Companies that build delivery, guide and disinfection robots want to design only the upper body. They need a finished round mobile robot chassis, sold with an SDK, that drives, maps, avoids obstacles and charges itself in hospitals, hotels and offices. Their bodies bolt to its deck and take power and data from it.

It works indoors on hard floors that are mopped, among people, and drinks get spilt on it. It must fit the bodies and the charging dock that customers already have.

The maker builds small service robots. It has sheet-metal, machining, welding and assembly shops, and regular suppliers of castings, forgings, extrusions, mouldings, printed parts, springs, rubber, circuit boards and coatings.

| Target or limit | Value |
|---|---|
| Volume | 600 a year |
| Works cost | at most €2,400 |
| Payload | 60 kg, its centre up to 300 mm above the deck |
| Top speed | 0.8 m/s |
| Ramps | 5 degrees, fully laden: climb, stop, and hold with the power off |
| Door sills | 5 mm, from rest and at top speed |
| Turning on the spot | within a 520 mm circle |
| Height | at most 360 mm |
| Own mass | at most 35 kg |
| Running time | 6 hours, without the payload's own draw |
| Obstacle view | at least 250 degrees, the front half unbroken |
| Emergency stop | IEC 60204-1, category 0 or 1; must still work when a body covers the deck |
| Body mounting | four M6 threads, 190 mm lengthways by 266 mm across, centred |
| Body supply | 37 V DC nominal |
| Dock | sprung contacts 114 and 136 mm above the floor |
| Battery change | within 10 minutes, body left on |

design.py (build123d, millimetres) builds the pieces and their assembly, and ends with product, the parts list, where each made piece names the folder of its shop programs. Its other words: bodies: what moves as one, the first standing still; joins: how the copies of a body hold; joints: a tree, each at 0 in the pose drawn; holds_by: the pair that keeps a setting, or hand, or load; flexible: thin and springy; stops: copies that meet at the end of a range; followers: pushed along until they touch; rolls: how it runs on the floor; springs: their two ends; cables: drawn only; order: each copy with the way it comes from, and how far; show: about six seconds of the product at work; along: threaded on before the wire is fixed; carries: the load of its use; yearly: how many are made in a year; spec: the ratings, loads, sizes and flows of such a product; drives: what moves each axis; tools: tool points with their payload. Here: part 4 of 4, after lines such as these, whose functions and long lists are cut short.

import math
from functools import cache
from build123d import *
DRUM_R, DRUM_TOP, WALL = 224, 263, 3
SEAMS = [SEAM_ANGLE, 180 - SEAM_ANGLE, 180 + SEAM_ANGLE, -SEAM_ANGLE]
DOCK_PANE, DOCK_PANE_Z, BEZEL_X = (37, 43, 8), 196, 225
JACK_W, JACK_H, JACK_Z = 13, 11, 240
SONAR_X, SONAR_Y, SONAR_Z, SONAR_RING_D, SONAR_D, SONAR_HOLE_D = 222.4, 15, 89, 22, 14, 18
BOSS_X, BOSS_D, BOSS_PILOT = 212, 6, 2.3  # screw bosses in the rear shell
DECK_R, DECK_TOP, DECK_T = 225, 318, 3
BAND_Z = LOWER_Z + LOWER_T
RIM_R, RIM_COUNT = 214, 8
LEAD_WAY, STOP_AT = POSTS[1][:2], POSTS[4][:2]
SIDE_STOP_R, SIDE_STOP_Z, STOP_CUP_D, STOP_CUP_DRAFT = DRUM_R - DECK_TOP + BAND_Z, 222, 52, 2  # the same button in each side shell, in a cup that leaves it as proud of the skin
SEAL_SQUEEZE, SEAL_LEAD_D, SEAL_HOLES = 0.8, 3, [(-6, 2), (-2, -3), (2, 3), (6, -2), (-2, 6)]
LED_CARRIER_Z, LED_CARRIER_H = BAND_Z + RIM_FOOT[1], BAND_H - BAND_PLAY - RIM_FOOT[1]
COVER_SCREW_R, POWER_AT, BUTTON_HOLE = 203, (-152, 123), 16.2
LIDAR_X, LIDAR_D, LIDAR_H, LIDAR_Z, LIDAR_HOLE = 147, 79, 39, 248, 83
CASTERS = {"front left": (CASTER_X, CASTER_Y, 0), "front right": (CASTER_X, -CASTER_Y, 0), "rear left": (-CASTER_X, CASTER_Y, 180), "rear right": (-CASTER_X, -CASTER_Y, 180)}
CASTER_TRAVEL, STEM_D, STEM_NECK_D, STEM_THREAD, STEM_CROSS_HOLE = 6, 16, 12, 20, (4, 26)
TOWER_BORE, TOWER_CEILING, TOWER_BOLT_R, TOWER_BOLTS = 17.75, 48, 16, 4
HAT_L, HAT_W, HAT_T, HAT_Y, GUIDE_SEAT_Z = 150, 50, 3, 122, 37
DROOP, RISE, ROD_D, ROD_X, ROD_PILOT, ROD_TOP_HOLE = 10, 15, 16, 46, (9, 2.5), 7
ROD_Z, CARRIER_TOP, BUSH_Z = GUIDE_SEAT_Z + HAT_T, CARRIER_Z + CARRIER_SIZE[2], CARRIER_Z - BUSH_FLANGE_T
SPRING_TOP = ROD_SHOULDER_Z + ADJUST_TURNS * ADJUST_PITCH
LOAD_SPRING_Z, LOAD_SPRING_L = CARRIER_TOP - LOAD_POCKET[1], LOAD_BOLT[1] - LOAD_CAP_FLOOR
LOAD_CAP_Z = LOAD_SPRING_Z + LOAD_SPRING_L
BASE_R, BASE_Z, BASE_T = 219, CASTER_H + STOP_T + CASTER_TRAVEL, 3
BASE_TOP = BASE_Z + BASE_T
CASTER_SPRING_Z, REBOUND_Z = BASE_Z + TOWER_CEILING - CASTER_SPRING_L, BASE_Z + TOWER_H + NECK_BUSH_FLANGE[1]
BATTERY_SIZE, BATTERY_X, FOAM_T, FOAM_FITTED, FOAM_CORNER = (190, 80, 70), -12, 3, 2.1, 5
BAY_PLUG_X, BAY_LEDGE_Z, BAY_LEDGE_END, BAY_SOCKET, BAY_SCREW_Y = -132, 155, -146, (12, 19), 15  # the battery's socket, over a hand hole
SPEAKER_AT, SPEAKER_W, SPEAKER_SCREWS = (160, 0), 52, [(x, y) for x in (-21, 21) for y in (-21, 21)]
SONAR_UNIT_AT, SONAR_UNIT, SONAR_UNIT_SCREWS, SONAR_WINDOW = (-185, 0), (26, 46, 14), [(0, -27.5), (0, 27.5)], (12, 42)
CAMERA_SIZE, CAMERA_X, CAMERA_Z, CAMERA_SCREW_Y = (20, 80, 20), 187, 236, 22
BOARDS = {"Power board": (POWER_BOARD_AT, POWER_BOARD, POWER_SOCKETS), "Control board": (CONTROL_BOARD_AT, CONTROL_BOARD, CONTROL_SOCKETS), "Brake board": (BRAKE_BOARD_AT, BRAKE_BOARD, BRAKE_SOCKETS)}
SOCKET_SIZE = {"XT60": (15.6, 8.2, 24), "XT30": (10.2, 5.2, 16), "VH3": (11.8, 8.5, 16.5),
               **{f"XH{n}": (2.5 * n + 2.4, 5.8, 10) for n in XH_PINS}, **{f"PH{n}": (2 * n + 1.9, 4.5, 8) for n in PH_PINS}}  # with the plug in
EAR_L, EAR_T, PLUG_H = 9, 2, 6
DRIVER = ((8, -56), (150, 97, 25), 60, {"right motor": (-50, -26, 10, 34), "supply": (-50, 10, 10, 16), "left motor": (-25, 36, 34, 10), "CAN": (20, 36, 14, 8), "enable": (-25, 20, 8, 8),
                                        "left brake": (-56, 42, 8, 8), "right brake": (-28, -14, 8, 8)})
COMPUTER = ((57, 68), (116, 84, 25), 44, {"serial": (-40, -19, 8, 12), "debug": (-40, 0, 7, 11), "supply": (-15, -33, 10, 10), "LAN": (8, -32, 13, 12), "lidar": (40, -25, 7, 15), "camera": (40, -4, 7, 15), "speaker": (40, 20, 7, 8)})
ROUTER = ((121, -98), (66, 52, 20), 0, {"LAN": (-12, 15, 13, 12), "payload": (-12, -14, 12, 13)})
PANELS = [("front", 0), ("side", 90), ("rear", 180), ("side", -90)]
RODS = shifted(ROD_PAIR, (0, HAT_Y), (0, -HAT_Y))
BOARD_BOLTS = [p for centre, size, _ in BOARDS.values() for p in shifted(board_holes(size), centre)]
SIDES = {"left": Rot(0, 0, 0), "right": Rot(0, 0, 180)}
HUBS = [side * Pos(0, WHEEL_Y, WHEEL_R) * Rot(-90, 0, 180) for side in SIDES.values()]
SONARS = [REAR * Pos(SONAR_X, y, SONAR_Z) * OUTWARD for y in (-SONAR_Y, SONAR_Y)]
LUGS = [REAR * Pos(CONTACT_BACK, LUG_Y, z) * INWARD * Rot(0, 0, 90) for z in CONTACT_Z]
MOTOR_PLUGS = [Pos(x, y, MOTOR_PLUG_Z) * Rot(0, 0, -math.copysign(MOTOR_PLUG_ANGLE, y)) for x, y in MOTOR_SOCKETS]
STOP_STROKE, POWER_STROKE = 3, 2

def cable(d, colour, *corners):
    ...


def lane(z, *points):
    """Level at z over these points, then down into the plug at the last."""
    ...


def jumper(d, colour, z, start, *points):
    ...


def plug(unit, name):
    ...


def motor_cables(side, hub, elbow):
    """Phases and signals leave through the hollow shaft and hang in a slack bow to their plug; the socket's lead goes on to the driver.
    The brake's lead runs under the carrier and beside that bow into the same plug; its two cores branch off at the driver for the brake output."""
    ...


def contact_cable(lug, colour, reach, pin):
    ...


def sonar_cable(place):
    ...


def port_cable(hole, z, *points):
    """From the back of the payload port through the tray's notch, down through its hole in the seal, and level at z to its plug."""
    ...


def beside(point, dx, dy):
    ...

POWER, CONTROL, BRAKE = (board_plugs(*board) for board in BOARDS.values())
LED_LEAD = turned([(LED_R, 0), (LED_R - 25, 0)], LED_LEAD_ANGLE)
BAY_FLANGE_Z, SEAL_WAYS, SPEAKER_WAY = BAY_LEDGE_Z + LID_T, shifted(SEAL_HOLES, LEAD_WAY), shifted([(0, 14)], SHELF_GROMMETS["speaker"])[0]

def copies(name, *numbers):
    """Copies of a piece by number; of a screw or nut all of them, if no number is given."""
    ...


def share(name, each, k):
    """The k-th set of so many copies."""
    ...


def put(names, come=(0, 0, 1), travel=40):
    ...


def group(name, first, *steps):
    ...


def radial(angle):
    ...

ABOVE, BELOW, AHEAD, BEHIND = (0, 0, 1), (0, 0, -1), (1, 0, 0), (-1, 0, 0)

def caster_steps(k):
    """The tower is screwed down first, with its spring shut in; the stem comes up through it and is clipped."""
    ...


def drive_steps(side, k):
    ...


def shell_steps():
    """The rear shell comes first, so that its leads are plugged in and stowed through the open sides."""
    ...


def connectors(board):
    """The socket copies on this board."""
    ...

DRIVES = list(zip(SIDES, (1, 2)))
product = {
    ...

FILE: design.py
    # All six wheels are sprung, so the tyres take their share of any payload with no setting: the frame sinks on the caster springs and onto the load springs.
    # The long soft springs keep the tyres down in a dip. The preload nuts only match the two sides, once, at the works.
    "springs": [{"copy": f"Spring-{k}", "from": [f"{'left' if y > 0 else 'right'} carrier", [x, y, CARRIER_TOP]], "to": [f"preload {k}", [x, y, SPRING_TOP]]} for k, (x, y) in enumerate(RODS, 1)]
    + [{"copy": f"Load spring-{k}", "from": [f"{side} carrier", [0, y, LOAD_SPRING_Z]], "to": [f"{side} cap", [0, y, LOAD_CAP_Z]]} for (side, k), y in zip(DRIVES, (HAT_Y, -HAT_Y))]
    + [{"copy": f"Caster spring-{k}", "from": [f"{name} stem", [x, y, CASTER_SPRING_Z]], "to": ["frame", [x, y, BASE_Z + TOWER_CEILING]]} for k, (name, (x, y, _)) in enumerate(CASTERS.items(), 1)],
    # Direct drive: 655 degrees a second on 140 mm wheels is 0.8 m/s; 92 kg at 0.5 m/s2 takes 32 N, or 2.2 N m, a wheel.
    # Stopped or switched off, the driver ramps the wheels to rest in 1 s, and the stop relay then cuts it off (stop category 1, IEC 60204-1).
    # The windings are then shorted, and a spring-applied brake holds each wheel. The rated slope is 5 degrees, fully laden.
    "drives": [{"joint": f"{side} wheel", "by": [f"Stator-{k}", f"Magnet ring-{k}"], "rated": 5, "peak": 9, "speed": 655, "brake": True} for side, k in DRIVES],
    "tools": [{"on": "Deck plate-1", "at": [0, 0, DECK_TOP], "payload_kg": 60}],
    "carries": [{"on": ["Deck plate-1"], "newtons": 590}],
    "rolls": {"along": [1, 0, 0], "wheels": [[f"{side} wheel", f"Tyre-{k}"] for side, k in DRIVES] + [[f"{name} caster", f"Caster wheel-{k}"] for k, name in enumerate(CASTERS, 1)]},
    # Rails
    #   37 V (42 V full), 15 A fuse: battery -> socket in its bay -> power board J1. Through the 20 A DC stop relay -> J2 -> servo driver, 12 A at both motors' peak.
    #   37 V, 3 A fuse: a transistor that the 12 V rail turns on -> J6 -> payload port.   12 V 3 A: converter -> J5 -> computer, which feeds the router; through a 0.5 A resettable fuse, the stop loops.
    #   24 V, 1 A each: the servo driver's two brake outputs, behind the stop relay. They come on once the motors hold, and go off at the end of its ramp or with its supply.
    #   5 V 3 A: converter -> J9 -> control board, sonar module, LED strip.   3.3 V: on the control board, also for the dock receiver.
    #   Charging, 42 V 3 A, also when flat or switched off: strips -> J3, or jack -> J4; a blocking diode each, then a 5 A fuse.
    #   The frame meets ground at one screw of the power board; the deck follows through standoffs and masked screw seats.
    # Loads and inputs
    #   Each hub motor, with encoder and Hall sensors: one channel of the servo driver, by a hybrid cable through its shaft and a plug under the base plate.
    #   Its phases are tapped at the driver's plug for brake board J2 or J3, whose relay shorts them unless power board J12 holds it open.
    #   Each holding brake, 0.7 A to release and then throttled: one brake output of the driver, by two cores of its motor's plug and cable. Without current it is applied.
    #   Stop buttons: J7 on the deck, J13 and J14 in the sides, in series; two contacts each, both loops run through the payload port (J10). One feeds the coils of the stop and brake relays and their off-delay capacitor, the other the driver's enable input (J11).
    #   Power button: J8, enables both converters.
    #   Control board: J1 link, J2 sonar module, J3 dock receiver, J4 LED strip, J5 programming, J6 computer, J7 CAN to the servo driver.
    #   Computer: lidar, depth camera and debug socket on USB, speaker, router on LAN; the router's second port goes to the payload port.
    # A motor's lead and its brake's get their elbow plug on the bench, once cover, circlip and brake are on the shaft.
    # Every other lead is made up beforehand and passes its ways with its plug on. Each is drawn as one round cable with all its cores,
    # without cable ties, and each encoder lead ends where it joins its motor's cable at the stator
    "cables": [
        *[c for drive in zip(SIDES, HUBS, MOTOR_PLUGS) for c in motor_cables(*drive)],
        cable(5, "red", (BATTERY_X - BATTERY_SIZE[0] / 2, 0, 114), (BAY_PLUG_X, 0, 114), (BAY_PLUG_X, 0, BAY_FLANGE_Z - SOCKET_SIZE["XT60"][2])),
        cable(5, "red", (BAY_PLUG_X, 0, BAY_FLANGE_Z + PLUG_H), (BAY_PLUG_X, 0, 180), (-192, -46, 180), *lane(244, (-192, -46), POWER["J1"])),
        jumper(5, "red", 243, POWER["J2"], plug(DRIVER, "supply")),
        jumper(2, "yellow", 229, POWER["J11"], plug(DRIVER, "enable")),
        jumper(2, "yellow", 219, POWER["J12"], (-95, -130), BRAKE["J1"]),
        jumper(5, "black", 238, beside(plug(DRIVER, "right motor"), 0, -12), BRAKE["J3"]),
        jumper(5, "black", 238, beside(plug(DRIVER, "left motor"), 12, 0), (30, -110), BRAKE["J2"]),
        contact_cable(LUGS[0], "black", 24, -2.5), contact_cable(LUGS[1], "red", 17, 2.5),
        jumper(3.5, "red", 240, POWER["J5"], plug(COMPUTER, "supply")),
        port_cable(0, 229, POWER["J6"]), port_cable(1, 227, POWER["J10"]),
        port_cable(2, 236, plug(COMPUTER, "debug")), port_cable(3, 245, plug(ROUTER, "payload")),
        cable(3, "yellow", (*STOP_AT, BAND_Z - 24), *lane(234, STOP_AT, POWER["J7"])),
        # The side shells' stop leads go round by the rear, so that each is plugged with its shell standing 100 mm off.
        cable(3, "yellow", (0, SIDE_STOP_R - 24, SIDE_STOP_Z), *lane(SIDE_STOP_Z, (0, 163), (-128, 155), (-118, 100), POWER["J13"])),
        cable(3, "yellow", (0, 24 - SIDE_STOP_R, SIDE_STOP_Z), *lane(SIDE_STOP_Z, (0, -163), (-128, -155), (-165, -105), POWER["J14"])),
        cable(2.5, "black", (*POWER_AT, DRUM_TOP - 24), *lane(224, POWER_AT, (-163, 80), POWER["J8"])),
        jumper(2, "grey", 220, POWER["J9"], CONTROL["J1"]),
        *[sonar_cable(place) for place in SONARS],
        jumper(2.5, "grey", 221, (SONAR_UNIT_AT[0], SONAR_Y, BASE_TOP + SONAR_UNIT[2]), CONTROL["J2"]),
        # The rear shell's two leads have service loops: they are plugged with the shell standing 100 mm off.
        cable(3, "red", (6 - BOSS_X, 0, JACK_Z), *lane(JACK_Z, (-194, 0), (-194, 66), (-172, 66), POWER["J4"])),
        cable(2.5, "grey", (9 - BOSS_X, 0, DOCK_PANE_Z), (-193, 0, DOCK_PANE_Z), (-193, 0, 136), (-193, 34, 136), *lane(235, (-193, 34), CONTROL["J3"])),
        cable(SEAL_LEAD_D, "white", *[(*p, LED_CARRIER_Z + LED_CARRIER_H / 2) for p in (*LED_LEAD, SEAL_WAYS[4])], *lane(236, SEAL_WAYS[4], (-40, SEAL_WAYS[4][1]), CONTROL["J4"])),
        jumper(3, "grey", 235, CONTROL["J6"], plug(COMPUTER, "serial")),
        jumper(3, "green", 235, CONTROL["J7"], plug(DRIVER, "CAN")),
        cable(3, "black", (LIDAR_X, 0, LIDAR_Z), *lane(235, (LIDAR_X, 0), plug(COMPUTER, "lidar"))),
        cable(3.5, "black", (CAMERA_X + 8, CAMERA_SIZE[1] / 2, CAMERA_Z), *lane(CAMERA_Z, (CAMERA_X + 8, 64), plug(COMPUTER, "camera"))),
        cable(2.5, "black", (*SPEAKER_AT, BASE_TOP + 21), (*SPEAKER_AT, 150), (SPEAKER_AT[0], SPEAKER_WAY[1], 150), (*SPEAKER_WAY, 150), *lane(236, SPEAKER_WAY, plug(COMPUTER, "speaker"))),
        jumper(4, "blue", 241, plug(ROUTER, "LAN"), plug(COMPUTER, "LAN")),
    ],
    # In service the battery and each drive are unplugged and come out from below, a drive after its two upper rod screws; shells and skirts come off sideways.
    "order": [
        {"put": ["Base plate-1"]}, put(copies("Skirt nut")), put(share("Seat dowel", 4, 1)), put(copies("Motor socket", 1, 2)), put(copies("Panel nut", 3, 4), BELOW),
        put(share("Lower standoff", 3, 1)), put(copies("Column screw"), BELOW),
        *[step for k in range(1, 5) for step in caster_steps(k)],
        *[step for side, k in DRIVES for step in drive_steps(side, k)],
        group("battery cover", "Battery cover-1", put(copies("Battery nut"), ABOVE, 90), put("Battery pad-2", BELOW, 90),
              put(copies("Socket nut"), BELOW, 60), put("Battery socket-1", ABOVE, 60), put(copies("Socket screw"))),
        put("@battery cover", ABOVE, 100), put(copies("Battery cover screw"), BELOW),
        put(["Speaker-1", "Sonar module-1"]), put(copies("Speaker screw") + copies("Module screw")),
        group("contacts", "Contact holder-1", put(copies("Charging strip", 1, 2), BEHIND), put(copies("Ring lug", 1, 2), AHEAD),
              put(copies("Lug washer", 1, 2) + share("Contact washer", 4, 1), AHEAD), put(copies("Contact screw") + copies("Lug screw"), AHEAD)),
        put("@contacts"), put(copies("Holder screw"), BELOW),
        *[step for k in range(1, 5) for step in (group(f"upright {k}", f"Upright-{k}", {"put": [f"Upright nut-{k}"], "path": [[0, 0, -10], [-40 * v for v in radial(SEAMS[k - 1])]]},
                                                          {"put": share("Foot nut", 2, k), "path": [[0, 0, 10], [-40 * v for v in radial(SEAMS[k - 1])]]},
                                                          put(share("Shell nut", 4, k), radial(SEAMS[k - 1] + 180)), put(share("Strip clip", 3, k), radial(SEAMS[k - 1]))), put(f"@upright {k}", ABOVE, 100))],
        put(copies("Upright screw"), BELOW, 110),
        *[group(board.lower(), f"{board}-1", put(connectors(board))) for board in BOARDS],
        group("camera", "Camera bracket-1", put("Depth camera-1", AHEAD), put(copies("Camera screw"), BEHIND)),
        group("lidar", "Lidar bracket-1", put("Lidar-1"), put(copies("Lidar screw"), BELOW)),
        group("shelf", "Shelf-1", put(copies("Shelf nut"), BELOW), put(share("Board standoff", len(BOARD_BOLTS), 1), BELOW), put(share("Shelf grommet", 3, 1))),
        put("@shelf", ABOVE, 100), put(share("Upper standoff", 5, 1)),
        *[put(f"@{board.lower()}", ABOVE, 80) for board in BOARDS], put(copies("Board screw")),
        put("@camera", ABOVE, 80), put(copies("Shelf screw")[:2]), put("@lidar", ABOVE, 80),
        put(["Servo driver-1", "Navigation computer-1", "Router-1"], ABOVE, 80), put(copies("Shelf screw")[2:]),
        group("drum cover", "Drum cover-1", put(share("Post", 2, 1) + share("Flush post", 3, 1)), put(share("Short post screw", 10, 1), BELOW), put(["Power switch-1", "Power button-1"]), put("Panel nut-1", BELOW)),
        put("@drum cover", ABOVE, 70), put(copies("Cover screw")),
        group("lower deck", "Lower deck plate-1", put(copies("Port nut"), BELOW), put(share("Deck spacer", 6, 1)), put(copies("Spacer screw"), BELOW),
              put(share("Rim spacer", RIM_COUNT, 1)), put(share("Rim screw", RIM_COUNT, 1), BELOW),
              put(share("Deck peg", 4, 1)), put(copies("Peg screw"), BELOW), put(["Stop switch-1", "Stop plunger-1"]), put("Panel nut-2", BELOW)),
        put("@lower deck"), put(copies("Post screw") + share("Short post screw", 10, 2), ABOVE, 70), put("Stop button-1"),
        put("Recess tray-1"), put("Payload port-1"), put(copies("Port screw")), put("Cable seal-1"),
        group("light strip", "Strip carrier-1", put("LED strip-1")), put("@light strip"), group("light ring", "Light ring-1", put("Ring tape-1", BELOW)), put("@light ring"),
        group("deck plate", "Deck plate-1", put(copies("Payload nut"), BELOW)), put("@deck plate"), put(copies("Deck screw") + share("Rim screw", RIM_COUNT, 2)),
        put("Battery-1", BELOW, 200), group("battery hatch", "Battery hatch-1", put("Battery pad-1")), put("@battery hatch", BELOW, 120), put(copies("Hatch screw"), BELOW),
        group("front shell", "Front shell-1", put("Camera window-1", AHEAD)),
        group("rear shell", "Rear shell-1", put("Dock window-1", BEHIND), put(["Dock receiver-1", "Charging jack-1"], AHEAD), put(copies("Boss screw"), AHEAD)),
        *[group(f"{side} shell", f"Side shell-{k}", put([f"Stop switch-{k + 1}", f"Stop plunger-{k + 1}"], radial(a)), put(f"Panel nut-{k + 4}", radial(-a)), put(f"Stop button-{k + 1}", radial(a)))
          for (side, k), a in zip(DRIVES, (90, -90))],
        *shell_steps(),
        group("rear skirt", "Rear skirt-1", put(copies("Sonar sleeve", 1, 2), BEHIND), put(copies("Sonar", 1, 2), BEHIND)),
        *[put(name, radial(angle), 120) for name, (_, angle) in zip(("Front skirt-1", "Side skirt-1", "@rear skirt", "Side skirt-2"), PANELS)], put(copies("Skirt screw"), BELOW),
        *[put(f"Seam strip-{k}", radial(angle)) for k, angle in enumerate(SEAMS, 1)],
    ],
    "show": [
        {"move": {"power": POWER_STROKE}, "light": True, "seconds": 0.4},
        {"move": {"roll": 80, "front left swivel": 180, "front right swivel": -180}, "seconds": 1},
        {"move": {"roll": 210}, "seconds": 0.5},
        {"move": {"roll": 270, "front left suspension": CASTER_TRAVEL, "front right suspension": CASTER_TRAVEL}, "seconds": 0.4},
        {"move": {"roll": 330, "front left suspension": 0, "front right suspension": 0, "left suspension": RISE, "right suspension": RISE}, "seconds": 0.4},
        {"move": {"roll": 390, "left suspension": 0, "right suspension": 0, "rear left suspension": CASTER_TRAVEL, "rear right suspension": CASTER_TRAVEL}, "seconds": 0.4},
        {"move": {"roll": 450, "rear left suspension": 0, "rear right suspension": 0}, "seconds": 0.4},
        {"move": {"roll": 370, "front left swivel": 0, "front right swivel": 0, "rear left swivel": -180, "rear right swivel": 180}, "seconds": 1},
        {"move": {"roll": 0}, "seconds": 1.4},
        {"move": {"stop": STOP_STROKE}, "seconds": 0.4},
    ],
    # The deck is 318 high, its pegs 328; the charging strips stand 5.5 beyond the 450, the two side stop buttons 2.5 each.
    "spec": {"size": [450, 450, None], "grams": 32000, "volts": 37, "watts": 59, "run_hours": 6},
}
